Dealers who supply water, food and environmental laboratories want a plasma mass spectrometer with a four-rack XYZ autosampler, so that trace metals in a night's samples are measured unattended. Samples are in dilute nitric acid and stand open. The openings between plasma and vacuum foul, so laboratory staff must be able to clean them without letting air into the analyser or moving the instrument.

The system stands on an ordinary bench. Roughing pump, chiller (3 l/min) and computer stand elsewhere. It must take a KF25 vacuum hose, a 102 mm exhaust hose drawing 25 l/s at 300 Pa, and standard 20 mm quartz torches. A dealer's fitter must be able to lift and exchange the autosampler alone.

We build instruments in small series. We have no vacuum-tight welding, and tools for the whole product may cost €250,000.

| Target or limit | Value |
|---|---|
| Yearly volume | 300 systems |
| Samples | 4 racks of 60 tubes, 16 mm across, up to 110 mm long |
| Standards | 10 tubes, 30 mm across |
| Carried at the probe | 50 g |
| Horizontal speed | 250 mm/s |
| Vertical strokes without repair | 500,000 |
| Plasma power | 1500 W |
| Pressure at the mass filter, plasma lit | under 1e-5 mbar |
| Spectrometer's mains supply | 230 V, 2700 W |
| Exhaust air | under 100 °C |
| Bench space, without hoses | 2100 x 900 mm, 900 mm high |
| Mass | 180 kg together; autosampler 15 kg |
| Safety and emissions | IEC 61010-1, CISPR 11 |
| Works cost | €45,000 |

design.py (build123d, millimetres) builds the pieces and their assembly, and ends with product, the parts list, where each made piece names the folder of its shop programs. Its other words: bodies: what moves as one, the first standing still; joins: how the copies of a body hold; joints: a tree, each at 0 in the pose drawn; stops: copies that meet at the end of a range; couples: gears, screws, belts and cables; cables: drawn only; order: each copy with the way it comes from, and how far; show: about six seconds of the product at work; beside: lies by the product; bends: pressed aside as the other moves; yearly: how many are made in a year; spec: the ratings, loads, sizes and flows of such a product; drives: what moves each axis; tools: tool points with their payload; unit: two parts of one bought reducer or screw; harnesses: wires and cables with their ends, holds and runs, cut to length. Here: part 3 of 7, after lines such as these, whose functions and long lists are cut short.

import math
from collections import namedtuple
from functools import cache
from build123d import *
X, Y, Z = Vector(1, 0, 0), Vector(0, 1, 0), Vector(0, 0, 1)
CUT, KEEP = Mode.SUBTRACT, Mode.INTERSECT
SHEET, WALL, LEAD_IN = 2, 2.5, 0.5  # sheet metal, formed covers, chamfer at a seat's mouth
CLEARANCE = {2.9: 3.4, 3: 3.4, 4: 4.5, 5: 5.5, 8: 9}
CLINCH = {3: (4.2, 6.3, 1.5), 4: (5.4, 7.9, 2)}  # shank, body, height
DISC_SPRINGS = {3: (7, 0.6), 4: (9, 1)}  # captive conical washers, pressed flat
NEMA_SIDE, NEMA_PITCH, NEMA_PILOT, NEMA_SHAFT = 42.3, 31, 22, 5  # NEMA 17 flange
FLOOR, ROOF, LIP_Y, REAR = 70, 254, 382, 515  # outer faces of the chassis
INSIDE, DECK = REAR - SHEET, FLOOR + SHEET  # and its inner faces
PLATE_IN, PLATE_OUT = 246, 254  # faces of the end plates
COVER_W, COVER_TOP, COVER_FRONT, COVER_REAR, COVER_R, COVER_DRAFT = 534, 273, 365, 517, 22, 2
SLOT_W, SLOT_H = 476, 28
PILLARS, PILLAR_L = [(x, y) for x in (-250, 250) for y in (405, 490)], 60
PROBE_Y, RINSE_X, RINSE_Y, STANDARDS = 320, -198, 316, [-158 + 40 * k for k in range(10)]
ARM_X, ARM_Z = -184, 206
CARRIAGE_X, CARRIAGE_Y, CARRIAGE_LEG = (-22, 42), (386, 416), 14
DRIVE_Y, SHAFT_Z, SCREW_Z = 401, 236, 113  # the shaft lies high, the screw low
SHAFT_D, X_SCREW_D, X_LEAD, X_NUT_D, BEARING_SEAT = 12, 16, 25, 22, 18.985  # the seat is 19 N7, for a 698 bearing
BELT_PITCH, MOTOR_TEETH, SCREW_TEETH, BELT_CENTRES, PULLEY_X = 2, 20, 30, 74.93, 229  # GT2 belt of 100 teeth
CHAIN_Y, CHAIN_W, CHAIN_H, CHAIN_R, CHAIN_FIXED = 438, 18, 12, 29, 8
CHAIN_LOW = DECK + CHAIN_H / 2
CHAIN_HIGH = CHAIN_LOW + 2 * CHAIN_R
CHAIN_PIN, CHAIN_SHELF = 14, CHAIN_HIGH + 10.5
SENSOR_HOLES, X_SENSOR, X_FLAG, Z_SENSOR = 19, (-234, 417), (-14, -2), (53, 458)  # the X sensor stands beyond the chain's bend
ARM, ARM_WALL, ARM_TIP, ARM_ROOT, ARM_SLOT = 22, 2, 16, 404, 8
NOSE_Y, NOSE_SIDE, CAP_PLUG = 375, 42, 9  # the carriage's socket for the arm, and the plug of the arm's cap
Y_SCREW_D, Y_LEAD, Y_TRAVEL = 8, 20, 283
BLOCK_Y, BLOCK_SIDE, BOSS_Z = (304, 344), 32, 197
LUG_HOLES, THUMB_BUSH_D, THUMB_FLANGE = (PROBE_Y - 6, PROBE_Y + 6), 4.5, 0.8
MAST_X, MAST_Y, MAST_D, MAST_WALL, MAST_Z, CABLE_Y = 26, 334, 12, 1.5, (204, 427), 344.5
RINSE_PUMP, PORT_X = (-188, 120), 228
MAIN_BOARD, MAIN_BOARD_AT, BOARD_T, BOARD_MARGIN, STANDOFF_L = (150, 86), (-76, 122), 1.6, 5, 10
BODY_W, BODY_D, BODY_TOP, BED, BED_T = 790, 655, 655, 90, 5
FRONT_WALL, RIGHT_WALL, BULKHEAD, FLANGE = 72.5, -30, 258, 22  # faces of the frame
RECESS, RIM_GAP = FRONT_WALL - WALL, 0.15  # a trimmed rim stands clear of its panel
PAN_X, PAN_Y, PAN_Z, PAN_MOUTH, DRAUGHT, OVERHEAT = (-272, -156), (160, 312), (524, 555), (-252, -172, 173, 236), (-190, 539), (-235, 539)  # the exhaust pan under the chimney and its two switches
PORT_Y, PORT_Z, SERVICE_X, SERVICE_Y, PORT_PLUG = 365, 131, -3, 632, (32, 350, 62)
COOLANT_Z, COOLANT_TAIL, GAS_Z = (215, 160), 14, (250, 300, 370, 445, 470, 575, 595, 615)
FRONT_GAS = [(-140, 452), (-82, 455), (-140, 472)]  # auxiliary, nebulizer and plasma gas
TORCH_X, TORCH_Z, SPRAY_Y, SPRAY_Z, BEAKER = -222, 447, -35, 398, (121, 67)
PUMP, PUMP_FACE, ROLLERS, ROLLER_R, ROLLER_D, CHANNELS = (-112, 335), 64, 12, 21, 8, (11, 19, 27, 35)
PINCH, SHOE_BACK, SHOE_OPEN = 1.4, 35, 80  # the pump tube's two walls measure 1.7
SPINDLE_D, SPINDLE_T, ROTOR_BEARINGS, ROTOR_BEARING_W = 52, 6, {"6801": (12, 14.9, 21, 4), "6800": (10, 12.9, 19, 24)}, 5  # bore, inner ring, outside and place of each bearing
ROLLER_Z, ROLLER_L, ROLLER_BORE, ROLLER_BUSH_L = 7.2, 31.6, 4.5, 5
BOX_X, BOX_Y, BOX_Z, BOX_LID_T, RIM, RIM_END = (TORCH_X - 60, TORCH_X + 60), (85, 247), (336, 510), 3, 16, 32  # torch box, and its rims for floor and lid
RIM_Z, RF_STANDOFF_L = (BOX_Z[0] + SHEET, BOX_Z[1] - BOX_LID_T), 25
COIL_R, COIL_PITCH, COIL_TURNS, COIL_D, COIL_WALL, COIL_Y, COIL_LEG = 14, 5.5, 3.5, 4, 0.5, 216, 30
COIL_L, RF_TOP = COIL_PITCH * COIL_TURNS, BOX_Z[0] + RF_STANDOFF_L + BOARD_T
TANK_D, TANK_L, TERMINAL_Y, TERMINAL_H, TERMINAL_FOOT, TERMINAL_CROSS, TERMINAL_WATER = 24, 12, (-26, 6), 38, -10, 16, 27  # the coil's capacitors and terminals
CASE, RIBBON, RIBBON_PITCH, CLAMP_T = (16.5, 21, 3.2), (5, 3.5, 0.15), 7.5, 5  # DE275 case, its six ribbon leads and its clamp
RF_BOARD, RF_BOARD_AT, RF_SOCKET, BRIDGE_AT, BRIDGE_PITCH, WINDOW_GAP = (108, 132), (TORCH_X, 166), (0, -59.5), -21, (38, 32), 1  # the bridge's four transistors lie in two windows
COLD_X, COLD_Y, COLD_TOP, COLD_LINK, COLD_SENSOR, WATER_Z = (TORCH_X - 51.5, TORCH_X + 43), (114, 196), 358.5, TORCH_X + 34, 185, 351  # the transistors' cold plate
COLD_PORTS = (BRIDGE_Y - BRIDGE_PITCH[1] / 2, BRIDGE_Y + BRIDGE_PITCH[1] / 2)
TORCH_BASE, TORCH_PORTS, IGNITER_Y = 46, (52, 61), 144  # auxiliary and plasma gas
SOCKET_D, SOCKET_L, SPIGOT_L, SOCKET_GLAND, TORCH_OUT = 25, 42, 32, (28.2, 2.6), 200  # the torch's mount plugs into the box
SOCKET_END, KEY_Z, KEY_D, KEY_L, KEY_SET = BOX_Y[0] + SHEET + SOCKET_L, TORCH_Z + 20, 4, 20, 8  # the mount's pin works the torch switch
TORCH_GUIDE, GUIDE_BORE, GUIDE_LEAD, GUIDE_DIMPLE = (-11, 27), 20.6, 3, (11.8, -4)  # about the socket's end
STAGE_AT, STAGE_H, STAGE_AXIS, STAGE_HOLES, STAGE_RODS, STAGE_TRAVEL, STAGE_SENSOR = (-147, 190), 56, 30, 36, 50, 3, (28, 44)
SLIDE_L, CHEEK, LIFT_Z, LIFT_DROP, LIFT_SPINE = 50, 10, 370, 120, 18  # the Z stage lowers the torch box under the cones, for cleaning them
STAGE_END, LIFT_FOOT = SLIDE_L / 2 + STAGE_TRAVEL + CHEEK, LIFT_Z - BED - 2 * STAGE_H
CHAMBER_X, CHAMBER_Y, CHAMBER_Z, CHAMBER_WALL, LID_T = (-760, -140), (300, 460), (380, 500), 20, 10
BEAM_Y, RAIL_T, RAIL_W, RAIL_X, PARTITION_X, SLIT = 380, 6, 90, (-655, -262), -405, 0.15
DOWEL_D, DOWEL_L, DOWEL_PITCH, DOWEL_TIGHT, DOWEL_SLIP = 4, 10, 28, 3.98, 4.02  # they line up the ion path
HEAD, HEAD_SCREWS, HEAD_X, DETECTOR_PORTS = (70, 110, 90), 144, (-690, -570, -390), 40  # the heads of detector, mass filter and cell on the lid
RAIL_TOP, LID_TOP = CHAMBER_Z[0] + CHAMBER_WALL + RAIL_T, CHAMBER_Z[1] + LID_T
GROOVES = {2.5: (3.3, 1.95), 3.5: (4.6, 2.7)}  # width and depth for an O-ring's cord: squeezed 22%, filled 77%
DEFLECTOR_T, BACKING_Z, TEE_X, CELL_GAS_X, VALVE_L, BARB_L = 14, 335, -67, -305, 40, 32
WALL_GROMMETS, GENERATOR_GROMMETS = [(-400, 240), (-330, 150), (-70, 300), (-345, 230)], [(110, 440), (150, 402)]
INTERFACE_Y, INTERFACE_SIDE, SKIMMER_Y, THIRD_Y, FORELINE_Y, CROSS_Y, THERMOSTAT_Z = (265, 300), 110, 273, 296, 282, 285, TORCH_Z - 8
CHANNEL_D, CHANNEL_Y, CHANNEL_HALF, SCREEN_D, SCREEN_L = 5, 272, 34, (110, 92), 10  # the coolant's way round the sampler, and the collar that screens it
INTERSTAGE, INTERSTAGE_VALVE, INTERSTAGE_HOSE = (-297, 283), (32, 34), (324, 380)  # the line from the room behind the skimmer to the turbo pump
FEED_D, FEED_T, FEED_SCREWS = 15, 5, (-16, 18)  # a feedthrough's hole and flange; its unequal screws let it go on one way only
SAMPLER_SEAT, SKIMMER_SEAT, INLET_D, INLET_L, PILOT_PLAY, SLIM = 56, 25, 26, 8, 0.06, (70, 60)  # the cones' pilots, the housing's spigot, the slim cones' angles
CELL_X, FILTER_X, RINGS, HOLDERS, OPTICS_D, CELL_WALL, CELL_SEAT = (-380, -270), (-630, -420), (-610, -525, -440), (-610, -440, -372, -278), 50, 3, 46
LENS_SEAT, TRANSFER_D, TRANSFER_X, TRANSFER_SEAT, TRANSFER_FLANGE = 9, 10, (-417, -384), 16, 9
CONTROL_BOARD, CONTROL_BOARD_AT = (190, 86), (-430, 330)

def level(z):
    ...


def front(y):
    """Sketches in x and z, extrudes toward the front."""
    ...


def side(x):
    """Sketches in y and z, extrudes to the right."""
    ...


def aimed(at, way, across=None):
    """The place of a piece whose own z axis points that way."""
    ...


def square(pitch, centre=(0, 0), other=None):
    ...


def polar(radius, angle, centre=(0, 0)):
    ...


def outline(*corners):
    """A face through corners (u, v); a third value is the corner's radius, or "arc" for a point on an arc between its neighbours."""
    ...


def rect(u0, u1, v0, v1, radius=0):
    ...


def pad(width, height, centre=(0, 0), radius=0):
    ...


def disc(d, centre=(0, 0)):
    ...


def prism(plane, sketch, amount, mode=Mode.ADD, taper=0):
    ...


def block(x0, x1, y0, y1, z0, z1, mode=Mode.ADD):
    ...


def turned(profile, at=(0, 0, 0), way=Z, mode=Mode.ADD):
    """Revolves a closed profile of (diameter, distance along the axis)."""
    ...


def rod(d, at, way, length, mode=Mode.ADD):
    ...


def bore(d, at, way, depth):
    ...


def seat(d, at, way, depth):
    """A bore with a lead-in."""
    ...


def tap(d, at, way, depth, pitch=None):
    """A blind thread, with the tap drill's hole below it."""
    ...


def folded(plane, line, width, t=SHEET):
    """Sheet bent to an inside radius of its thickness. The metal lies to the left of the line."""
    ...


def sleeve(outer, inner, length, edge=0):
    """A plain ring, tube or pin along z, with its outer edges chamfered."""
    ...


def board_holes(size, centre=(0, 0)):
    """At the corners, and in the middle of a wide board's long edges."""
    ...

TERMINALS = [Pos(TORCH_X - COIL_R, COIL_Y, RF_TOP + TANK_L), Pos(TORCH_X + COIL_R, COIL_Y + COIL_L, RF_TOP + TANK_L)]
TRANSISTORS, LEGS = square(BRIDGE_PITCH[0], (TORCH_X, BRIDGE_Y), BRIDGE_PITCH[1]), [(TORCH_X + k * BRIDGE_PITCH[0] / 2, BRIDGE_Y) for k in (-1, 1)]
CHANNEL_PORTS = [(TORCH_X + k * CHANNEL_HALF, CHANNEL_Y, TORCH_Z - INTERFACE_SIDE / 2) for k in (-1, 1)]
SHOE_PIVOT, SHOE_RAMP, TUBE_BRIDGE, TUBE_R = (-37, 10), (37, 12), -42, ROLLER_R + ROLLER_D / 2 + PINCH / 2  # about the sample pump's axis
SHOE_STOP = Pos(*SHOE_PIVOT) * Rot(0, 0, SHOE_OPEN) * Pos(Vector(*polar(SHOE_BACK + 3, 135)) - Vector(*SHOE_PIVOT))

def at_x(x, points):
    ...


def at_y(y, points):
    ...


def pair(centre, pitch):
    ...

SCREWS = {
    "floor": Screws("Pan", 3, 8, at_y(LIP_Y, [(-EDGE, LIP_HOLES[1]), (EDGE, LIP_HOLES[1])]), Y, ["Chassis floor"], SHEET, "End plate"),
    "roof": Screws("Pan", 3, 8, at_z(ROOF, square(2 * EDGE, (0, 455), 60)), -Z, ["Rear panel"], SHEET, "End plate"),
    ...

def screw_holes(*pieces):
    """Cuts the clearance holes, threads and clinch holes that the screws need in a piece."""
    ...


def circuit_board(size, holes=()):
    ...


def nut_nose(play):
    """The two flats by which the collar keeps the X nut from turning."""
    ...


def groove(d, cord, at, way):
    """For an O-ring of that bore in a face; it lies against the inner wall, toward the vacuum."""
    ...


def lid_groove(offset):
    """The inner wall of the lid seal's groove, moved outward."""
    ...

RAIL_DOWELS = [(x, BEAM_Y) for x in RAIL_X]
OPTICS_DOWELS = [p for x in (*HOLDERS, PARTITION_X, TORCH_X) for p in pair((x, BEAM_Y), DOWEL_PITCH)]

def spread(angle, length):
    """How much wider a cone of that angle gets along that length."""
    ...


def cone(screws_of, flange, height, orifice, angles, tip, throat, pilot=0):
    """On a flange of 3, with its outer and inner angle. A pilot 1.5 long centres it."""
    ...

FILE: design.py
def make_third_cone():
    return cone("third cone", SKIMMER_SEAT - PILOT_PLAY, 10, 1, SLIM, 1.7, 0.15)


FORELINE = [(TORCH_X, FORELINE_Y, 240), (TORCH_X, FORELINE_Y, PORT_Z), (-100, PORT_Y, PORT_Z), (40, PORT_Y, PORT_Z)]
FORELINE_D, FORELINE_WALL, FORELINE_R = 25, 2, 62


def make_foreline():
    with BuildPart() as part:
        with BuildLine():
            FilletPolyline(*FORELINE, radius=FORELINE_R)
        with BuildSketch(Plane(origin=FORELINE[0])):
            Circle(FORELINE_D / 2)
            Circle(FORELINE_D / 2 - FORELINE_WALL, mode=CUT)
        sweep()
        bore(10, (TEE_X, PORT_Y, PORT_Z), Z, FORELINE_D)  # from the turbo pump
    return part.part


def make_foreline_block():
    """Takes the roughing hose's pull off the foreline, and leads the turbo pump's exhaust into it."""
    top = PORT_Z + 28
    with BuildPart() as part:
        prism(level(BED), pad(24, 70, (TEE_X, PORT_Y), 2), top - BED)
        seat(25.1, (TEE_X - 12, PORT_Y, PORT_Z), X, 24)
        bore(14.5, (TEE_X, PORT_Y, PORT_Z), Z, 28)
        bore(16, (TEE_X, PORT_Y, top), -Z, 12.5)  # M16 x 1.5
        for point in SCREWS["foreline block"].seats:
            bore(10, point, Z, 30)
        screw_holes("Foreline block")
    return part.part


def make_optics_rail():
    with BuildPart() as part:
        prism(level(RAIL_TOP), rect(-730, -175, BEAM_Y - RAIL_W / 2, BEAM_Y + RAIL_W / 2, 8), -RAIL_T)
        prism(level(RAIL_TOP), [pad(130, 62, (sum(HOLDERS[:2]) / 2, BEAM_Y), 10), pad(76, 62, (sum(HOLDERS[2:]) / 2, BEAM_Y), 10)], -RAIL_T, CUT)  # over the turbo pump's inlets
        prism(level(RAIL_TOP), [disc(DOWEL_SLIP, RAIL_DOWELS[1])] + [disc(DOWEL_TIGHT, p) for p in OPTICS_DOWELS], -RAIL_T, CUT)
        prism(level(RAIL_TOP), pad(8, DOWEL_D + 0.05, RAIL_DOWELS[0], 1.8), -RAIL_T, CUT)  # the far dowel sets the direction only
        for x, y, _ in SCREWS["optics holders"].seats:
            bore(8, (x, y, RAIL_TOP - RAIL_T), Z, 4)
        screw_holes("Optics rail")
    return part.part


def rail_foot():
    """The threads and dowel holes of a plate that stands on the rail, about the beam."""
    for k in (-1, 1):
        tap(4, (k * 26, RAIL_TOP - TORCH_Z, 0), Y, 12)
        seat(DOWEL_SLIP, (k * DOWEL_PITCH / 2, RAIL_TOP - TORCH_Z, 0), Y, DOWEL_L / 2 + 2)


def make_optics_holder():
    low = RAIL_TOP - TORCH_Z
    with BuildPart() as part:
        prism(level(-5), outline((-34, low), (34, low), (34, 34, 20), (-34, 34, 20)), 10)
        seat(OPTICS_D + 0.1, (0, 0.05, 5), -Z, 10)  # the set screw presses what it holds down onto the beam's axis
        rail_foot()
        bore(4, (0, 0, 0), Y, 34)  # M4
    return part.part


def make_partition():
    """Parts deflector and cell, at 3e-4 mbar, from mass filter and detector. The transfer lens and the slit round it pass 2 l/s, so that 200 l/s of the turbo pump keep 3e-6 mbar behind it."""
    half, low, top = (CHAMBER_Y[1] - CHAMBER_Y[0]) / 2 - CHAMBER_WALL - SLIT, RAIL_TOP - TORCH_Z, CHAMBER_Z[1] - TORCH_Z - SLIT
    with BuildPart() as part:
        block(-half, half, low - RAIL_T + SLIT, top, -5, 5)
        block(-RAIL_W / 2 - SLIT, RAIL_W / 2 + SLIT, low - RAIL_T, low, -5, 5, CUT)
        seat(TRANSFER_SEAT, (0, 0, 5), -Z, 10)
        rail_foot()
    return part.part


def make_transfer_bush():
    """Insulates the transfer lens. It is drawn about the partition's middle."""
    with BuildPart() as part:
        turned([(0, -5), (TRANSFER_SEAT - 1, -5), (TRANSFER_SEAT + 0.04, -4.5), (TRANSFER_SEAT + 0.04, 5), (20, 5), (20, TRANSFER_FLANGE), (0, TRANSFER_FLANGE)])
        bore(TRANSFER_D, (0, 0, TRANSFER_FLANGE), -Z, TRANSFER_FLANGE + 5)
    return part.part


def make_transfer_lens():
    """At up to -100 V it draws the slow ions out of the cell, and screens their way through the partition to the mass filter."""
    (far, near), tight = (x - PARTITION_X for x in TRANSFER_X), TRANSFER_D + 0.03
    with BuildPart() as part:
        turned([(7, far), (9, far), (tight, far + 1), (tight, TRANSFER_FLANGE), (12, TRANSFER_FLANGE), (12, 14), (TRANSFER_D, 14), (TRANSFER_D, near), (7, near)])
    return part.part


def make_deflector_base():
    spring = DISC_SPRINGS[4][1]
    with BuildPart() as part:
        prism(level(RAIL_TOP), pad(60, 80, (TORCH_X, BEAM_Y), 5), DEFLECTOR_T)
        for x, y, z in SCREWS["deflector rods"].seats:
            seat(8, (x, y, RAIL_TOP + DEFLECTOR_T), -Z, 3)
            bore(10, (x, y, z + spring), -Z, DEFLECTOR_T)
        for x, y, z in SCREWS["deflector"].seats:
            bore(10, (x, y, z - spring), Z, DEFLECTOR_T)
        prism(level(RAIL_TOP), [disc(DOWEL_SLIP, p) for p in OPTICS_DOWELS[-2:]], DEFLECTOR_T, CUT)
        screw_holes("Deflector base")
    return part.part


def make_deflector_rod():
    with BuildPart() as part:
        turned([(0, -2.8), (7, -2.8), (7.95, -2.3), (7.95, 0), (20, 0), (20, 53), (18, 54), (0, 54)])
        tap(4, (0, 0, -2.8), Z, 9)
    return part.part


def make_cell_tube():
    length = CELL_X[1] - CELL_X[0]
    with BuildPart() as part:
        add(sleeve(OPTICS_D, OPTICS_D - 2 * CELL_WALL, length))
        seat(CELL_SEAT, (0, 0, 0), Z, 8)
        seat(CELL_SEAT, (0, 0, length), -Z, 8)
        bore(5, (0, 0, CELL_GAS_X - CELL_X[0]), Y, OPTICS_D)  # gas inlet
    return part.part


def make_cell_end():
    with BuildPart() as part:
        add(sleeve(CELL_SEAT + 0.06, LENS_SEAT, 8, LEAD_IN))
        for point in square(14):
            seat(6, (*point, 8), -Z, 3)
            bore(CLEARANCE[3], (*point, 0), Z, 8)
    return part.part


def make_cell_lens():
    """The cell's biased entry and exit aperture; it hides the insulator from the beam."""
    with BuildPart() as part:
        turned([(7.5, -2), (10.5, -2), (10.5, 0), (LENS_SEAT + 0.03, 0), (LENS_SEAT + 0.03, 7.5), (LENS_SEAT - 0.9, 8), (3, 8), (3, 7), (7.5, 7)])
    return part.part


def make_cell_rod():
    length = CELL_X[1] - CELL_X[0] - 16
    with BuildPart() as part:
        turned([(0, -2.8), (5, -2.8), (5.95, -2.3), (5.95, 0), (10, 0), (10, length), (5.95, length), (5.95, length + 2.3), (5, length + 2.8), (0, length + 2.8)])
        tap(3, (0, 0, -2.8), Z, 7)
        tap(3, (0, 0, length + 2.8), -Z, 7)
    return part.part


def make_filter_rod():
    return sleeve(10, 0, FILTER_X[1] - FILTER_X[0], LEAD_IN)



def stage_bores(far):
    """For motor, home sensor and rods; the rods are locked in the cheek that ends there."""
    seat(NEMA_PILOT + 0.1, (-STAGE_END, 0, STAGE_AXIS), X, CHEEK)
    prism(side(-STAGE_END), [disc(3, p) for p in square(NEMA_PITCH, (0, STAGE_AXIS))] + [disc(5, STAGE_SENSOR)], CHEEK, CUT)  # M3, M5 x 0.5
    for y in (-STAGE_RODS / 2, STAGE_RODS / 2):
        seat(8.02, (-STAGE_END, y, STAGE_AXIS), X, STAGE_END + far)
        bore(4, (far - CHEEK / 2, y, STAGE_AXIS), Z, STAGE_H)  # M4


def make_stage_base():
    """The slide runs along x between the two cheeks, which are its stops."""
    with BuildPart() as part:
        block(-STAGE_END, STAGE_END, -35, 35, 0, STAGE_H - 4)
        block(CHEEK - STAGE_END, STAGE_END - CHEEK, -35, 35, 8, STAGE_H, CUT)
        stage_bores(STAGE_END)
        prism(level(0), [disc(CLEARANCE[4], p) for p in square(STAGE_HOLES)], 8, CUT)
        prism(level(3), [disc(8, p) for p in square(STAGE_HOLES)], 5, CUT)
    return part.part


def make_lift_column():
    """The Z stage's base, with x downward. Its foot stands on the Y slide, and carries the lower stop."""
    sole, stop = LIFT_FOOT - CHEEK, SLIDE_L / 2 + LIFT_DROP
    with BuildPart() as part:
        block(-STAGE_END, LIFT_FOOT, -35, 35, -LIFT_SPINE, 8)
        block(-STAGE_END, CHEEK - STAGE_END, -35, 35, 8, STAGE_H - 4)
        block(sole, LIFT_FOOT, -35, 35, 8, STAGE_H + 10)
        prism(level(8), outline((LIFT_FOOT, -20), (LIFT_FOOT, 20), (sole, 20), (sole, 7, 6.5), (stop, 7), (stop, -7), (sole, -7, 6.5), (sole, -20)), STAGE_H - 12)
        stage_bores(LIFT_FOOT)
        for x, y, z in SCREWS["lift rods"].seats:
            bore(5.5, (x, y, z + 4), Z, STAGE_H)
        screw_holes("Lift column")
    return part.part


def make_stage_slide():
    with BuildPart() as part:
        block(-SLIDE_L / 2, SLIDE_L / 2, -36, 36, 18, STAGE_H)
        for y in (-STAGE_RODS / 2, STAGE_RODS / 2):
            seat(15.03, (-SLIDE_L / 2, y, STAGE_AXIS), X, SLIDE_L)  # ball bush 8 x 15 x 45, in retaining compound
        seat(12.05, (-SLIDE_L / 2, 0, STAGE_AXIS), X, 22)
        bore(9, (-SLIDE_L / 2, 0, STAGE_AXIS), X, SLIDE_L)
        bore(4, (-12, 0, STAGE_AXIS), Z, STAGE_H)  # M4
        for point in square(STAGE_HOLES):
            tap(4, (*point, STAGE_H), -Z, 12)
    return part.part


def make_stage_rod():
    return sleeve(8, 0, 2 * STAGE_END, LEAD_IN)


def make_lift_rod():
    return sleeve(8, 0, STAGE_END + LIFT_FOOT - 1, LEAD_IN)


def make_torch_box():
    """Three walls, with rims for the tray's floor and for the lid. At the end of the Y stage's travel it passes 3 in front of the sampler's tip."""
    (left, right), (near, far), (low, high) = (BOX_X[0] + 4, BOX_X[1]), BOX_Y, RIM_Z
    with BuildPart() as part:
        folded(level(low), [(left, near), (right, near), (right, far), (left, far)], high - low)
        for z in (low, high - 5):  # bend reliefs
            block(left, right - RIM_END + SHEET, near, far, z, z + 5, CUT)
            block(left, right, near + RIM_END - SHEET, far - RIM_END + SHEET, z, z + 5, CUT)
        folded(side(left), [(near + RIM, high), (near, high), (near, low), (near + RIM, low)], right - RIM_END - left)
        folded(side(left), [(far - RIM, low), (far, low), (far, high), (far - RIM, high)], right - RIM_END - left)
        folded(front(far - RIM_END), [(right - RIM, low), (right, low), (right, high), (right - RIM, high)], far - near - 2 * RIM_END)
        prism(front(near), [disc(SOCKET_D + 0.6, (TORCH_X, TORCH_Z)), disc(KEY_D + 1, (TORCH_X, KEY_Z))], -SHEET, CUT)
        prism(front(near), [pad(84, 5, (TORCH_X + 7, z), 2.4) for z in range(351, 420, 9)], -SHEET, CUT)  # air inlet
        bore(60, (TORCH_X, far, TORCH_Z), -Y, SHEET)
        screw_holes("Torch box")
    return part.part


def make_box_lid():
    """With the box lowered it comes off through the opening behind the hood, and lays coil, water joints, igniter and board open."""
    with BuildPart() as part:
        prism(level(RIM_Z[1]), rect(*BOX_X, *BOX_Y, 4), BOX_LID_T)
        prism(level(RIM_Z[1]), [pad(68, 5, (TORCH_X + 7, y), 2.4) for y in range(178, 230, 8)], BOX_LID_T, CUT)  # to the chimney
        screw_holes("Box lid")
    return part.part


def make_torch_socket():
    """Guides the mount's spigot. The box's wall closes the gland of the O-ring that holds it."""
    face, (gland, deep) = BOX_Y[0] + SHEET, SOCKET_GLAND
    with BuildPart() as part:
        prism(front(face), rect(TORCH_X - 24, TORCH_X + 24, TORCH_Z - 17, KEY_Z + 8, 4), -SOCKET_L)
        bore(7, (TORCH_X, face, KEY_Z), Y, SOCKET_L)
        bore(8, (TORCH_X, SOCKET_END, KEY_Z), -Y, 12)  # M8 x 1, for the torch switch
        bore(3, (TORCH_X, SOCKET_END + GUIDE_DIMPLE[1], TORCH_Z), -X, 24)  # M3
        bore(gland, (TORCH_X, face, TORCH_Z), Y, deep)
        bore(SOCKET_D, (TORCH_X, face, TORCH_Z), Y, SOCKET_L)
        screw_holes("Torch socket")
    return part.part


def make_torch_guide():
    """Its funnel centres the quartz as it is pushed in. The igniter's electrode ends in its wall, 1 behind the bore."""
    (near, far), (floor, dimple) = TORCH_GUIDE, GUIDE_DIMPLE
    with BuildPart() as part:
        turned([(GUIDE_BORE + spread(60, GUIDE_LEAD), near), (SOCKET_D - 0.1, near), (SOCKET_D - 0.1, 0), (28, 0), (28, far), (GUIDE_BORE, far), (GUIDE_BORE, near + GUIDE_LEAD)])
        bore(5, (0, 0, IGNITER_Y - SOCKET_END), -X, 14)
        bore(3.5, (-floor, 0, dimple), -X, 2)  # the set screw's tip stands in it
    return part.part


def make_generator_tray():
    (left, right), y0, y1, low, high = BOX_X, BOX_Y[0] + SHEET, BOX_Y[1] - SHEET, BOX_Z[0], RIM_Z[1]
    with BuildPart() as part:
        folded(front(y1 - 5), [(left, TORCH_Z), (left, low), (TORCH_X, low)], y1 - y0 - 10)
        prism(level(low), rect(left + 10, right, *BOX_Y, 4), SHEET)
        folded(level(low + 8), [(left + 20, y1), (left, y1), (left, y0), (left + 20, y0)], high - low - 14)
        folded(front(BOX_Y[1] - RIM_END), [(left + RIM, high), (left, high), (left, TORCH_Z)], BOX_Y[1] - BOX_Y[0] - 2 * RIM_END)
        prism(side(left), [disc(20, p) for p in GENERATOR_GROMMETS] + [disc(12, (y, WATER_Z)) for y in (*COLD_PORTS, COLD_SENSOR)], SHEET, CUT)
        prism(level(low), [disc(CLINCH[3][0], p) for p in board_holes(RF_BOARD, RF_BOARD_AT)], SHEET, CUT)
        screw_holes("Generator tray")
    return part.part


def make_cold_plate():
    """The water runs under each transistor. At 2 l/min the bridge's 330 W leave their seats 30 degrees above it, and their junctions at 100 C."""
    left, floor = COLD_X[0], RIM_Z[0]
    with BuildPart() as part:
        prism(level(floor), rect(*COLD_X, *COLD_Y, 1), COLD_TOP - floor)
        prism(level(COLD_TOP), [pad(CASE[0], CASE[1] + BRIDGE_PITCH[1], leg, 1) for leg in LEGS], RF_TOP - BOARD_T - COLD_TOP)
        for y in COLD_PORTS:
            bore(8.5, (left, y, WATER_Z), X, COLD_LINK + 4 - left)
            tap(10, (left, y, WATER_Z), X, 7.5, pitch=1)
        bore(6.75, (COLD_LINK, COLD_Y[0], WATER_Z), Y, COLD_PORTS[1] - COLD_Y[0])
        bore(8, (COLD_LINK, COLD_Y[0], WATER_Z), Y, 7)  # M8, plugged
        tap(4, (left, COLD_SENSOR, WATER_Z), X, 8)
        screw_holes("Cold plate")
    return part.part


def make_transistor_clamp():
    """Lies on the two cases of a leg only; the screw between them presses both onto the cold plate through a disc spring."""
    with BuildPart() as part:
        prism(level(0), pad(10, BRIDGE_PITCH[1] + 12, radius=2), CLAMP_T)
        bore(CLEARANCE[3], (0, 0, 0), Z, CLAMP_T)
    return part.part


def make_coil_terminal():
    """Brings current and water to a leg of the coil, which stands over its origin. It rests on one capacitor; another lies between it and its twin."""
    half, (near, far) = COIL_R - TANK_L / 2, TERMINAL_Y
    with BuildPart() as part:
        prism(level(0), rect(-half, half, near, far, 1.5), TERMINAL_H)
        bore(8, (0, 0, TERMINAL_H), -Z, 6.5)  # M8 x 1
        bore(7, (0, 0, TERMINAL_H), -Z, TERMINAL_H - TERMINAL_WATER)
        bore(10, (0, near, TERMINAL_WATER), Y, 7.5)  # M10 x 1
        bore(9, (0, near, TERMINAL_WATER), Y, 2 - near)
        tap(4, (0, TERMINAL_FOOT, 0), Z, 8)
        tap(4, (half, 0, TERMINAL_CROSS), -X, 8)
        bore(CLEARANCE[4], (half, -COIL_L, TERMINAL_CROSS), -X, 2 * half)
    return part.part


def make_load_coil():
    """Copper tube with the coolant in it: 25 A at 34 MHz lose about 50 W, which warm the water by a quarter of a degree."""
    helix = Edge.make_helix(COIL_PITCH, COIL_L, COIL_R).moved(aimed((0, 0, 0), Y, -X))
    first, last = ((disc(COIL_D, p) - disc(COIL_D - 2 * COIL_WALL, p)).faces()[0] for p in ((-COIL_R, 0), (COIL_R, COIL_L)))
    with BuildPart() as part:
        sweep(first, helix, is_frenet=True)
        prism(level(0), [first, last], -COIL_LEG)
    return part.part


def tank_pads():
    """Where the two lower capacitors are screwed to the RF board, about the board's middle."""
    return [(x - RF_BOARD_AT[0], y - RF_BOARD_AT[1]) for x, y, _ in SCREWS["tank feet"].seats]


def rf_windows():
    """Their size and their middles."""
    return (CASE[0] + 2 * WINDOW_GAP, CASE[1] + BRIDGE_PITCH[1] + 2 * WINDOW_GAP), [(x - RF_BOARD_AT[0], BRIDGE_AT) for x, _ in LEGS]


def make_rf_board():
    size, middles = rf_windows()
    return circuit_board(RF_BOARD, [disc(CLEARANCE[4], p) for p in tank_pads()] + [pad(*size, p, WINDOW_GAP) for p in middles])


def make_control_board():
    return circuit_board(CONTROL_BOARD)


def make_torch_mount():
    """Pulls out by hand with torch and glassware. The heads of the socket's screws keep it from turning. Its pin lets the torch switch go after 1.5."""
    axis, spigot, reach = (TORCH_X, TORCH_Z), SOCKET_D - 0.05, SPIGOT_L
    with BuildPart() as part:
        prism(front(66), pad(94, 72, axis, 14), 22)
        prism(front(BOX_Y[0]), disc(50, axis), BOX_Y[0] - 66)
        turned([(20.5, 0), (spigot, 0), (spigot, reach - 1), (spigot - 2, reach), (20.5, reach)], (TORCH_X, BOX_Y[0], TORCH_Z), Y)
        bore(20, (TORCH_X, BOX_Y[0], TORCH_Z), -Y, BOX_Y[0] - 44)  # torch of 20, held by its O-rings
        for y in TORCH_PORTS:
            bore(4.2, (TORCH_X, y, TORCH_Z), -Z, 36)
            bore(5, (TORCH_X, y, TORCH_Z - 36), Z, 10)  # M5
        prism(front(BOX_Y[0]), [disc(5.7, (x, z)) for x, _, z in SCREWS["torch socket"].seats], 4, CUT)
        bore(KEY_D - 0.05, (TORCH_X, BOX_Y[0], KEY_Z), -Y, KEY_SET + 1)
        screw_holes("Torch mount")
    return part.part


HOLDER_GROOVE = (13.6, 21, 23)


def make_injector_holder():
    root, near, far = HOLDER_GROOVE
    with BuildPart() as part:
        turned([(6.1, -2), (19, -2), (19.95, -1.5), (19.95, 0), (50, 0), (50, 11), (46, 13), (15.9, 13), (15.9, near), (root, near), (root, far), (15.9, far), (15.9, 27), (15, 28), (6.1, 28)])
        for angle in (45, 225):
            bore(CLEARANCE[3], (*polar(19, angle), 0), Z, 6)
            bore(6, (*polar(19, angle), 6), Z, 7)
    return part.part


def make_spray_arm():
    with BuildPart() as part:
        prism(level(TORCH_Z - 16), rect(TORCH_X - 17, TORCH_X + 17, SPRAY_Y - 17, 31, 4), 32)
        seat(16, (TORCH_X, 31, TORCH_Z), -Y, 15)
        bore(7, (TORCH_X, 31, TORCH_Z), -Y, 31 - SPRAY_Y)
        seat(12, (TORCH_X, SPRAY_Y, TORCH_Z - 16), Z, 22)
    return part.part


# ---------------------------------------------------------------- spectrometer: sample pump, about its axis, z from the plate's face to the front


def make_pump_plate():
    thick = RECESS - PUMP_FACE
    with BuildPart() as part:
        prism(level(0), rect(-58, 58, -106, 59, 6), -thick)
        seat(NEMA_PILOT + 0.1, (0, 0, -thick), Z, thick)
        prism(level(0), [disc(CLEARANCE[4], p) for p in square(100)] + [disc(4, SHOE_PIVOT)], -thick, CUT)  # M4 at the pivot
        prism(level(0), [disc(6, p) for p in square(NEMA_PITCH)], -3.5, CUT)
        prism(level(-thick), [disc(6, p[:2]) for key in ("plunger bar", "tube bridge") for p in SCREWS[key].seats], 3.5, CUT)
        seat(5.98, SHOE_STOP.position, -Z, thick)
        screw_holes("Pump plate")
    return part.part


def roller_points():
    return [polar(ROLLER_R, (k + 0.5) * 360 / ROLLERS) for k in range(ROLLERS)]


PUMP_WAIST, ROTOR_SEATS = (26, 7, 39), [outside - 0.05 for _, _, outside, _ in ROTOR_BEARINGS.values()]


def make_pump_spindle():
    """Its two bearings carry the rotor against the shoes' 66 N. The motor's shaft passes through it and brings the torque only"""
    back, ((rear_d, _, _, rear), (front_d, _, _, ahead)) = PUMP_FACE - RECESS, ROTOR_BEARINGS.values()
    with BuildPart() as part:
        turned([(6, back - SPINDLE_T), (SPINDLE_D, back - SPINDLE_T), (SPINDLE_D, back), (NEMA_PILOT + 0.05, back), (NEMA_PILOT + 0.05, 0), (14, 0), (14, rear), (rear_d - 0.02, rear), (rear_d - 0.02, rear + 6),
                (11.5, rear + 7), (11.5, ahead - 1), (front_d - 0.02, ahead - 1), (front_d - 0.02, ahead + 5), (9, ahead + 5.5), (6, ahead + 5.5)])
        bore(NEMA_PILOT + 0.1, (0, 0, back - SPINDLE_T), Z, 2.5)
        prism(level(back), [disc(CLEARANCE[3], p) for p in square(NEMA_PITCH)], -SPINDLE_T, CUT)
    return part.part


def make_pump_rotor():
    waist, near, far = PUMP_WAIST
    with BuildPart() as part:
        turned([(0, 2), (52, 2), (52, near), (waist, near), (waist, far), (52, far), (52, 43), (50, 44), (0, 44)])
        bore(NEMA_SHAFT + 0.02, (0, 0, 2), Z, 42)
        rear, ahead = (z + ROTOR_BEARING_W - 2 for *_, z in ROTOR_BEARINGS.values())
        seat(ROTOR_SEATS[0], (0, 0, 2), Z, rear)
        bore(19.5, (0, 0, 2), Z, ahead - ROTOR_BEARING_W - 0.5)
        bore(ROTOR_SEATS[1], (0, 0, 2), Z, ahead)
        bore(16, (0, 0, 2), Z, ahead + 1.5)
        prism(level(2), [disc(3, p) for p in roller_points()], 42, CUT)
        bore(4, (0, 0, SCREWS["pump rotor"].seats[0][2]), Y, waist / 2)  # M4, on the shaft's flat
    return part.part


def make_pump_roller():
    return sleeve(ROLLER_D, ROLLER_BORE, ROLLER_L, 0.3)


def make_pump_shoe():
    """Its adjuster presses on the ramp at its tail; backed off by 6, it lets the shoe swing open."""
    track, (x, y) = ROLLER_R + ROLLER_D / 2 + PINCH, SHOE_RAMP
    with BuildPart() as part:
        prism(level(-3.9), outline(polar(track, 160), (0, track, "arc"), polar(track, 20), (x + 2.5, y - 2.5), (x - 2.5, y + 2.5), polar(SHOE_BACK, 30), (0, SHOE_BACK, "arc"), polar(SHOE_BACK, 140),
                                   (-29.4, 19.4, 4), (-44, 15, 5), (-44, 3, 5), (-30, 3, 3)), 7.8)
        seat(5.04, (*SHOE_PIVOT, 3.9), -Z, 7.8)
    return part.part


def make_plunger_bar():
    with BuildPart() as part:
        prism(level(0), pad(11, 16, radius=1), 42)
        for z in CHANNELS:
            bore(4, (0, -8, z), Y, 16)  # M4
        for point in pair((0, 0), 9):
            tap(3, (*point, 0), Z, 6.3)
    return part.part


def make_tube_bridge():
    """The tubes are hooked into its slots, their stops underneath."""
    with BuildPart() as part:
        block(-29, 29, TUBE_BRIDGE - 4, TUBE_BRIDGE + 4, 0, 42)
        prism(front(TUBE_BRIDGE + 4), [pad(13, 3, (k * (TUBE_R + 5), z), 1.4) for z in CHANNELS for k in (-1, 1)], 8, CUT)
        screw_holes("Tube bridge")
    return part.part


# ---------------------------------------------------------------- standard parts

HEADS = {"Cap": ("ISO4762", {3: (5.5, 3), 4: (7, 4), 5: (8.5, 5), 8: (13, 8)}), "Pan": ("ISO7045", {3: (5.6, 2.4), 4: (8, 3.1)}), "Button": ("ISO7380", {3: (5.7, 1.65), 4: (7.6, 2.2), 5: (9.5, 2.75)}), "Sunk": ("ISO10642", {}),
         "Tapping": ("TAPPING", {2.9: (5.5, 2.4)}), "Set": ("ISO4026", {}), "Gib": ("acetal set screw", {}), "Flush": ("PEEK countersunk screw", {}), "Thumb": ("nylon thumbscrew", {3: (8, 6), 4: (12, 6)}), "PEEK": ("PEEK pan head screw", {3: (5.6, 2.4)}), "Jack": ("D-sub jack screw", {3: (5, 5)}),
         "Sprung": ("socket head screw with captive conical spring washer DIN 6900-5", {3: (5.5, 3), 4: (7, 4)})}
JACK_THREAD = (2.85, 0.635)  # 4-40 UNC, for the screws of a D-sub plug


@cache
def screw(kind, d, length):
    across, high = HEADS[kind][1].get(d, (d, 0))
    crown = {"Pan": 0.6, "PEEK": 0.6, "Tapping": 0.6, "Button": 0.45}.get(kind, 0.9)
    head = [(across, 0), (across, high * (0.9 if crown == 0.9 else 0.4)), (across * crown, high)] if high and kind != "Jack" else []
    with BuildPart() as part:
        turned([(0, -length), (0.77 * d, -length), (d, 0.12 * d - length), (d, 0), *head, (0, high)])
        if kind == "Flush":
            turned([(0, -0.4 * d), (d, -0.4 * d), (1.8 * d, 0), (0, 0)])
        if kind == "Sunk":
            turned([(0, -1.12 * d), (2.24 * d, 0), (0, 0)])
        if kind == "Sprung":
            rod(DISC_SPRINGS[d][0], (0, 0, 0), -Z, DISC_SPRINGS[d][1])
        if kind == "Jack":
            prism(level(0), hexagon(across), high)
            bore(JACK_THREAD[0], (0, 0, high), -Z, high - 0.5)
        elif kind in ("Pan", "PEEK", "Flush", "Tapping"):
            prism(level(high), [pad(0.8 * d, 0.2 * d), pad(0.2 * d, 0.8 * d)], -0.45 * d, CUT)
        elif kind != "Thumb":
            prism(level(high), hexagon(d * (0.8 if kind in ("Cap", "Sprung") else 0.5)), -0.45 * d, CUT)
    return part.part


def hexagon(flats):
    return outline(*[polar(flats / math.sqrt(3), 60 * k) for k in range(6)])


def nut(d, flats, high):
    with BuildPart() as part:
        prism(level(0), hexagon(flats), high)
        bore(d, (0, 0, 0), Z, high)
    return part.part


def o_ring(d, cord):
    with BuildPart() as part:
        Torus((d + cord) / 2, cord / 2)
    return part.part


def make_lid_seal():
    cord = 3.5
    path = level(CHAMBER_Z[1] - GROOVES[cord][1] / 2) * lid_groove(cord / 2).outer_wire()
    with BuildPart() as part:
        sweep(Plane(origin=path @ 0, z_dir=path % 0) * disc(cord), path)
    return part.part


def clinch_nut(d):
    shank, body, high = CLINCH[d]
    with BuildPart() as part:
        turned([(d, -0.9), (shank, -0.9), (shank, 0), (body, 0), (body, high), (d, high)])
    return part.part


def fitting(thread, inside, flats, outside, nose, passage):
    """A screwed-in fitting: thread below z = 0, hexagon and nose above."""
    with BuildPart() as part:
        rod(thread, (0, 0, 0), -Z, inside)
        prism(level(0), hexagon(flats), 6)
        rod(nose, (0, 0, 6), Z, outside - 6)
        if passage:
            bore(passage, (0, 0, -inside), Z, inside + outside)
    return part.part


GAS_FITTINGS = [aimed(p, X, Y) for p in at_x(SERVICE_X, [(SERVICE_Y, z) for z in GAS_Z])] + [aimed(p, -Y, X) for p in at_y(FRONT_WALL, FRONT_GAS)]
WATER_FITTINGS = [aimed(port, -Z, X) for port in CHANNEL_PORTS] + [aimed((COLD_X[0], y, WATER_Z), -X, Y) for y in COLD_PORTS]
WATER_FITTINGS += [place * aimed((0, TERMINAL_Y[0], TERMINAL_WATER), -Y, Z) for place in TERMINALS]


def make_coil_fitting():
    with BuildPart() as part:
        add(fitting(8, 5, 10, 16, 9, COIL_D - 2 * COIL_WALL))
        prism(level(8), hexagon(10), 8)  # its nut
        bore(COIL_D, (0, 0, TORCH_Z - COIL_LEG - RF_TOP - TANK_L - TERMINAL_H), Z, 16)
    return part.part


def make_tank_capacitor():
    with BuildPart() as part:
        turned([(0, 5.5), (4, 5.5), (4, 0), (12, 0), (12, 1.5), (TANK_D, 1.5), (TANK_D, TANK_L - 1.5), (12, TANK_L - 1.5), (12, TANK_L), (4, TANK_L), (4, TANK_L + 6), (0, TANK_L + 6)])
    return part.part


def make_transistor():
    """DE275: the insulated base lies on z = 0, and the ribbons on the board."""
    with BuildPart() as part:
        prism(level(0), pad(*CASE[:2], radius=1), CASE[2])
        prism(level(BOARD_T), [pad(CASE[0] + 2 * RIBBON[0], RIBBON[1], (0, k * RIBBON_PITCH)) for k in (-1, 0, 1)], RIBBON[2])
    return part.part


def make_contact_ring():
    """Stands 12 high when free, so that it follows the torch box over the Y stage's travel. Its back lies on z = 0; its squeezed section is drawn with straight sides"""
    high = INTERFACE_Y[0] - SCREEN_L - BOX_Y[1]
    lower = [(89.3, high / 2 - 0.5), (94.6, 0.5), (107.4, 0.5), (112.8, high / 2)], [(88, high / 2 - 0.5), (94, 0), (108, 0), (114, high / 2)]
    inside, outside = (half + [(d, high - z) for d, z in half[-2::-1]] for half in lower)
    with BuildPart() as part:
        turned(outside + inside[::-1])
    return part.part


def make_torch_switch():
    """Its plunger lies 12 deep behind a hole of 5, out of a finger's reach"""
    with BuildPart() as part:
        add(fitting(8, 10, 10, 14, 9, 0))
        rod(4, (0, 0, 0), -Z, SOCKET_END - BOX_Y[0] - KEY_L + KEY_SET)
    return part.part


def make_exhaust_thermostat():
    with BuildPart() as part:
        add(fitting(10, 9, 14, 16, 13, 0))
        rod(5, (0, 0, 0), -Z, 45)
    return part.part


def feed_flange(gap=0):
    return rect(FEED_SCREWS[0] - 4 - gap, FEED_SCREWS[1] + 4 + gap, -14 - gap, 14 + gap, 4)


def make_feedthrough():
    """The spigot centres its pins and the flange's screws turn them to suit the head."""
    with BuildPart() as part:
        prism(level(0), feed_flange(), FEED_T)
        turned([(0, -LID_T), (FEED_D - 1, -LID_T), (FEED_D - 0.05, 1 - LID_T), (FEED_D - 0.05, 0), (14, 0), (14, 24), (0, 24)])
        groove(18, 2.5, (0, 0, 0), Z)
        prism(level(0), [disc(CLEARANCE[3], (x, 0)) for x in FEED_SCREWS], FEED_T, CUT)
    return part.part


def make_interstage_valve():
    """With its short hose it passes 3.5 l/s."""
    (across, length), (x, y), face = INTERSTAGE_VALVE, INTERSTAGE, TORCH_X - INTERFACE_SIDE / 2
    with BuildPart() as part:
        prism(side(face), pad(across, across, (y, TORCH_Z), 2), -length)
        rod(26, (face - length, y, TORCH_Z), -X, 30)  # solenoid
        rod(FORELINE_D, (x, y, TORCH_Z), -Z, TORCH_Z - INTERSTAGE_HOSE[1] + 22)
        bore(20, (face, y, TORCH_Z), -X, length - 3)
        bore(20, (x, y, TORCH_Z), -Z, TORCH_Z)
        groove(22, 2.5, (face, y, TORCH_Z), -X)
        screw_holes("Interstage valve")
    return part.part


def make_line_valve():
    with BuildPart() as part:
        add(fitting(16, 10, 24, VALVE_L, 23, 10))
        bore(16, (0, 0, VALVE_L), -Z, 11)
    return part.part


def make_interface_valve():
    """Shuts the sampler's opening off from the foreline while the plasma is out."""
    top = (TORCH_X, FORELINE_Y, TORCH_Z - INTERFACE_SIDE / 2)
    with BuildPart() as part:
        prism(level(top[2]), pad(50, 32, top[:2], 3), -6)
        rod(31, top, -Z, 75)
        rod(FORELINE_D, top, -Z, 100)
        bore(16, top, -Z, 100)
        groove(18, 2.5, top, -Z)
        screw_holes("Interface valve")
    return part.part


def vacuum_hose(length):
    """Keeps a line's forces off the interface."""
    with BuildPart() as part:
        add(sleeve(33, FORELINE_D, length))
        for z in (5, length - 14):
            add(Pos(0, 0, z) * sleeve(35, 32, 9))  # clamps
    return part.part


def analyser_head(ports):
    """A screened box that plugs straight onto its feedthroughs."""
    with BuildPart() as part:
        prism(level(0), pad(*HEAD[:2], radius=3), HEAD[2])
        prism(level(0), pad(20, HEAD_SCREWS + 14, radius=3), SHEET)
        prism(level(0), [disc(CLEARANCE[4], p) for p in pair((0, 0), HEAD_SCREWS)], SHEET, CUT)
        prism(level(0), [Pos(*p) * feed_flange(1) for p in ports], 24, CUT)
    return part.part


def make_exhaust_skirt():
    """Hangs under the pan, and stays pressed on the torch box's lid over the Z stage's working travel. It is drawn squeezed from its free height"""
    x0, x1, y0, y1 = PAN_MOUTH
    with BuildPart() as part:
        block(x0 - 8, x1 + 8, y0 - 8, y1 + 8, BOX_Z[1], PAN_Z[0])
        block(*PAN_MOUTH, BOX_Z[1], PAN_Z[0], CUT)
    return part.part


def make_shelf_drain():
    with BuildPart() as part:
        turned([(6, 0), (16, 0), (16, -2), (13, -2), (13, -38), (22, -38), (22, -44), (8, -44), (6, -61), (4, -61), (4, -44), (6, -40)])
    return part.part


def make_skirt_plug():
    with BuildPart() as part:
        turned([(0, 1.5), (14, 1.2), (16, 0), (12.6, 0), (12.6, -SHEET - 0.1), (13.4, -SHEET - 0.1), (12, -8), (11, -8), (11, 0), (0, 0)])
        prism(level(-0.5), [pad(15, 3), pad(3, 15)], -8, CUT)
    return part.part


def make_cell_gas_inlet():
    reach = LID_TOP - TORCH_Z - OPTICS_D / 2 + CELL_WALL
    with BuildPart() as part:
        add(fitting(10, 9, 13, 22, 11, 0))
        rod(4, (0, 0, 0), -Z, reach)
        bore(2, (0, 0, 22), -Z, reach + 22)
    return part.part


def make_pillar():
    with BuildPart() as part:
        prism(level(0), hexagon(7), -PILLAR_L)
        rod(4, (0, 0, 0), Z, 14)
        bore(4, (0, 0, -PILLAR_L), Z, 10)
    return part.part


def stepper(length, through=False):
    """The flange lies on z = 0, the leads leave at -y."""
    half = NEMA_SIDE / 2
    with BuildPart() as part:
        block(-half, half, -half, half, -length, 0)
        chamfer(part.edges().filter_by(Axis.Z), 4)
        rod(NEMA_PILOT, (0, 0, 0), Z, 2)
        bore(NEMA_SHAFT + 0.1, (0, 0, 2), -Z, length + 2)
        prism(level(0), [disc(3.4 if through else 3, p) for p in square(NEMA_PITCH)], -length if through else -4.5, CUT)
        turned([(52, -8), (60, -8), (60, 9 - length), (52, 9 - length)], mode=CUT)  # the laminations, between the end caps
    return part.part


def stepper_shaft(ahead, behind):
    with BuildPart() as part:
        rod(NEMA_SHAFT, (0, 0, -behind), Z, ahead + behind)
        chamfer(part.edges().filter_by(GeomType.CIRCLE), 0.3)
        block(-3, 3, 2, 3, ahead - 14, ahead, CUT)
        block(-3, 3, 2, 3, -behind, 9 - behind, CUT)
    return part.part


def make_x_screw():
    end = PLATE_IN + 6
    with BuildPart() as part:
        turned([(0, -end), (7, -end), (8, 0.5 - end), (8, -PLATE_IN), (11, -PLATE_IN), (11, 1 - PLATE_IN), (X_SCREW_D, 3 - PLATE_IN), (X_SCREW_D, PULLEY_X), (8, PULLEY_X), (8, end - 0.5), (7, end), (0, end)])
    return part.part


def make_x_nut():
    with BuildPart() as part:
        rod(X_NUT_D, (CARRIAGE_LEG, DRIVE_Y, SCREW_Z), -X, 30)
        prism(side(CARRIAGE_LEG), nut_nose(0), 3)
        bore(X_SCREW_D + 0.1, (-20, DRIVE_Y, SCREW_Z), X, 40)
    return part.part


def make_y_screw():
    first, last = ARM_TIP + CAP_PLUG + 1.55, 375
    with BuildPart() as part:
        turned([(0, first - 8), (4, first - 8), (5, first - 7.5), (5, first), (Y_SCREW_D, first), (Y_SCREW_D, last), (5, last), (5, last + 12.5), (4, last + 13), (0, last + 13)], (0, 0, ARM_Z), Y)
        block(-3, 3, last + 2, last + 13, ARM_Z + 2, ARM_Z + 3, CUT)
    return part.part


def make_y_nut():
    top = ARM_Z + ARM / 2 + 0.03
    with BuildPart() as part:
        prism(front(PROBE_Y + 10), [disc(17, (0, ARM_Z)), rect(-3.8, 3.8, ARM_Z, top)], 20)
        bore(Y_SCREW_D + 0.1, (0, PROBE_Y - 10, ARM_Z), Y, 20)
        prism(level(top), [disc(3, (0, y)) for y in LUG_HOLES], -6.2, CUT)
    return part.part


def stage_screw(length):
    with BuildPart() as part:
        turned([(0, -30), (NEMA_SHAFT, -30), (NEMA_SHAFT, 2.5), (8, 2.5), (8, length - 1), (6, length), (0, length)])
    return part.part


def pitch_radius(teeth):
    return teeth * BELT_PITCH / (2 * math.pi)


def pulley(teeth, shaft):
    """GT2, for a belt of 6; its set screw points along y."""
    tip = pitch_radius(teeth) - 0.254
    with BuildPart() as part:
        turned([(shaft, 0), (2 * tip + 4, 0), (2 * tip + 4, 8), (2 * tip, 8), (2 * tip, 15), (2 * tip + 4, 15), (2 * tip + 4, 16), (shaft, 16)])
        prism(level(8), [disc(1.2, polar(tip - 0.15, (k + 0.5) * 360 / teeth)) for k in range(teeth)], 7, CUT)
        bore(3, (0, 0, 4), Y, tip + 2)
    return part.part

def make_belt():
    def loop(offset):
        large, small = pitch_radius(SCREW_TEETH) + offset, pitch_radius(MOTOR_TEETH) + offset
        angle, motor = math.degrees(math.acos((large - small) / BELT_CENTRES)), (BELT_CENTRES, 0)
        return outline(polar(large, angle), (-large, 0, "arc"), polar(large, -angle), polar(small, -angle, motor), (BELT_CENTRES + small, 0, "arc"), polar(small, angle, motor))

    with BuildPart() as part:
        prism(level(-3), loop(0.4), 6)
        prism(level(-3), loop(-0.254), 6, CUT)
    return part.part


def make_home_sensor():
    with BuildPart() as part:
        prism(level(0), pad(25.4, 6.4, radius=3), 3)
        prism(level(3), [rect(-6, -1.6, -3.2, 3.2), rect(1.6, 6, -3.2, 3.2)], 8)
        prism(level(0), [disc(3.2, (k * SENSOR_HOLES / 2, 0)) for k in (-1, 1)], 3, CUT)
    return part.part


CHAIN_END = ARM_X + CHAIN_PIN + 5
CHAIN_BEND = CHAIN_END - 22


def make_energy_chain():
    def band(high):
        far, near, middle = CHAIN_R + high / 2, CHAIN_R - high / 2, CHAIN_LOW + CHAIN_R
        return outline((CHAIN_FIXED, middle - far), (CHAIN_BEND, middle - far), (CHAIN_BEND - far, middle, "arc"), (CHAIN_BEND, middle + far), (CHAIN_END, middle + far),
                       (CHAIN_END, middle + near), (CHAIN_BEND, middle + near), (CHAIN_BEND - near, middle, "arc"), (CHAIN_BEND, middle - near), (CHAIN_FIXED, middle - near))

    gaps = [pad(7, 14, (x, CHAIN_LOW)) for x in range(CHAIN_FIXED - 12, int(CHAIN_BEND), -15)] + [pad(14, 14, (CHAIN_END - 5, CHAIN_HIGH))]
    gaps += [Pos(CHAIN_BEND, CHAIN_LOW + CHAIN_R) * Rot(0, 0, angle) * pad(14, 7, (CHAIN_R, 0)) for angle in range(90, 270, 30)]
    with BuildPart() as part:
        prism(front(CHAIN_Y + CHAIN_W / 2), band(CHAIN_H), CHAIN_W)
        prism(front(CHAIN_Y + 6), band(CHAIN_H - 3), 12, CUT)
        prism(front(CHAIN_Y + 6), gaps, 12, CUT)  # between the links' cross bars
        bore(3.3, (ARM_X + CHAIN_PIN, CHAIN_Y - CHAIN_W / 2, CHAIN_HIGH), Y, CHAIN_W)
        block(CHAIN_FIXED, CHAIN_FIXED + 22, CHAIN_Y - 9, CHAIN_Y + 9, DECK, DECK + 1.5)
        screw_holes("Energy chain")
    return part.part


def make_brush_strip():
    """Its bristles part round the arm and the flag."""
    with BuildPart() as part:
        prism(front(COVER_FRONT + WALL), pad(SLOT_W + 2, SLOT_H + 12, (0, ARM_Z)), -1.5)
        prism(front(COVER_FRONT + WALL), [pad(ARM + 0.4, ARM + 0.4, (ARM_X, ARM_Z), 3), pad(9, 3, (ARM_X + MAST_X, BOSS_Z - 1))], -1.5, CUT)
    return part.part


def snap_in(bezel, body, depth):
    """The body of a part that snaps into a panel, which lies below z = 0."""
    prism(level(0), pad(*bezel, radius=1), 2)
    prism(level(0), pad(*body), -depth)
    prism(front(3), outline((-body[0] / 2 - 0.6, -SHEET - 0.1), (body[0] / 2 + 0.6, -SHEET - 0.1), (body[0] / 2, -9), (-body[0] / 2, -9)), 6)
    prism(level(-1), [pad(1, body[1], (k * (body[0] / 2 - 1.3), 0)) for k in (-1, 1)], -depth, CUT)


def make_power_switch():
    with BuildPart() as part:
        snap_in((15, 21), (12.8, 19), 12)
        prism(side(-5), outline((-8, 2), (8, 2), (8, 5), (0, 3), (-8, 2.5)), 10)
    return part.part


def make_breaker():
    with BuildPart() as part:
        snap_in((26, 48), (21.8, 44.3), 40)
        prism(side(-8), outline((-14, 2), (14, 2), (14, 7), (0, 4), (-14, 3)), 16)
    return part.part


def make_usb_socket():
    with BuildPart() as part:
        snap_in((15, 14), (12.8, 11.8), 16)
        prism(level(2), pad(8.5, 7.8), -9, CUT)  # USB type B
        prism(level(-7), pad(5.6, 3.2), 8)
    return part.part


def make_serial_socket():
    with BuildPart() as part:
        prism(level(-SHEET), pad(31, 12.5, radius=1), -4.5)
        prism(level(-SHEET), pad(19, 10.5, radius=2), -10)
        prism(level(-SHEET), outline((-7.3, -4.2, 2), (7.3, -4.2, 2), (8.8, 4.2, 2), (-8.8, 4.2, 2)), 6)  # DE-9
        prism(level(4), [disc(1, (2.77 * k / 2, 1.4 * (-1) ** k)) for k in range(-4, 5)], -4, CUT)
        prism(level(-SHEET), [disc(3, (-12.5, 0)), disc(3, (12.5, 0))], -4.5, CUT)
    return part.part


def make_power_socket():
    with BuildPart() as part:
        turned([(0, -11), (16, -11), (16, 0), (20, 0), (20, 2.5), (18, 4), (13, 4), (13, -6), (0, -6)])
    return part.part


def make_lamp():
    with BuildPart() as part:
        turned([(0, -6), (5.9, -6), (5.9, 0), (7.5, 0), (6, 1), (0, 1.5)])
    return part.part


def grommet(d):
    with BuildPart() as part:
        turned([(d - 5, -2), (d + 3, -2), (d + 3, 0), (d, 0), (d, SHEET), (d + 3, SHEET), (d + 3, 4), (d - 5, 4)])
    return part.part


def make_tie_mount():
    with BuildPart() as part:
        prism(level(0), pad(13, 13, radius=1), 1.5)
        prism(level(1.5), pad(8, 4), 3)
        block(-2, 2, -2, 2, 1.5, 3.3, CUT)
    return part.part


RINSE_BARBS = [(RINSE_PUMP[0] - 46, y, RINSE_PUMP[1] + k * 15) for y in (531, 545) for k in (-1, 1)]


def make_rinse_pump():
    x, z = RINSE_PUMP
    head = outline(polar(22, -66, RINSE_PUMP), (x + 22, z, "arc"), polar(22, 66, RINSE_PUMP), (x - 29, z + 36, 3), (x - 35, z + 31), (x - 35, z - 31), (x - 29, z - 36, 3))
    with BuildPart() as part:
        prism(front(REAR), pad(74, 76, (-201, 122), 5), -3)
        prism(front(REAR), head, -39)
        rod(37, (x, REAR, z), -Y, 56)  # gear motor
        for barb in RINSE_BARBS:
            rod(7, barb, X, 12)
        prism(front(REAR + 39), [Pos(x - 27, z + k * 7) * hexagon(5.5) for k in (-1, 1)], 2, CUT)
        bore(12.1, (x, REAR + 39, z), -Y, 30)
        screw_holes("Rinse pump")
    return part.part


def make_levelling_foot():
    with BuildPart() as part:
        turned([(0, 0), (50, 0), (50, 5), (20, 8), (10, 8), (10, 74), (0, 74)])
        prism(level(8), hexagon(17), 8)
    return part.part
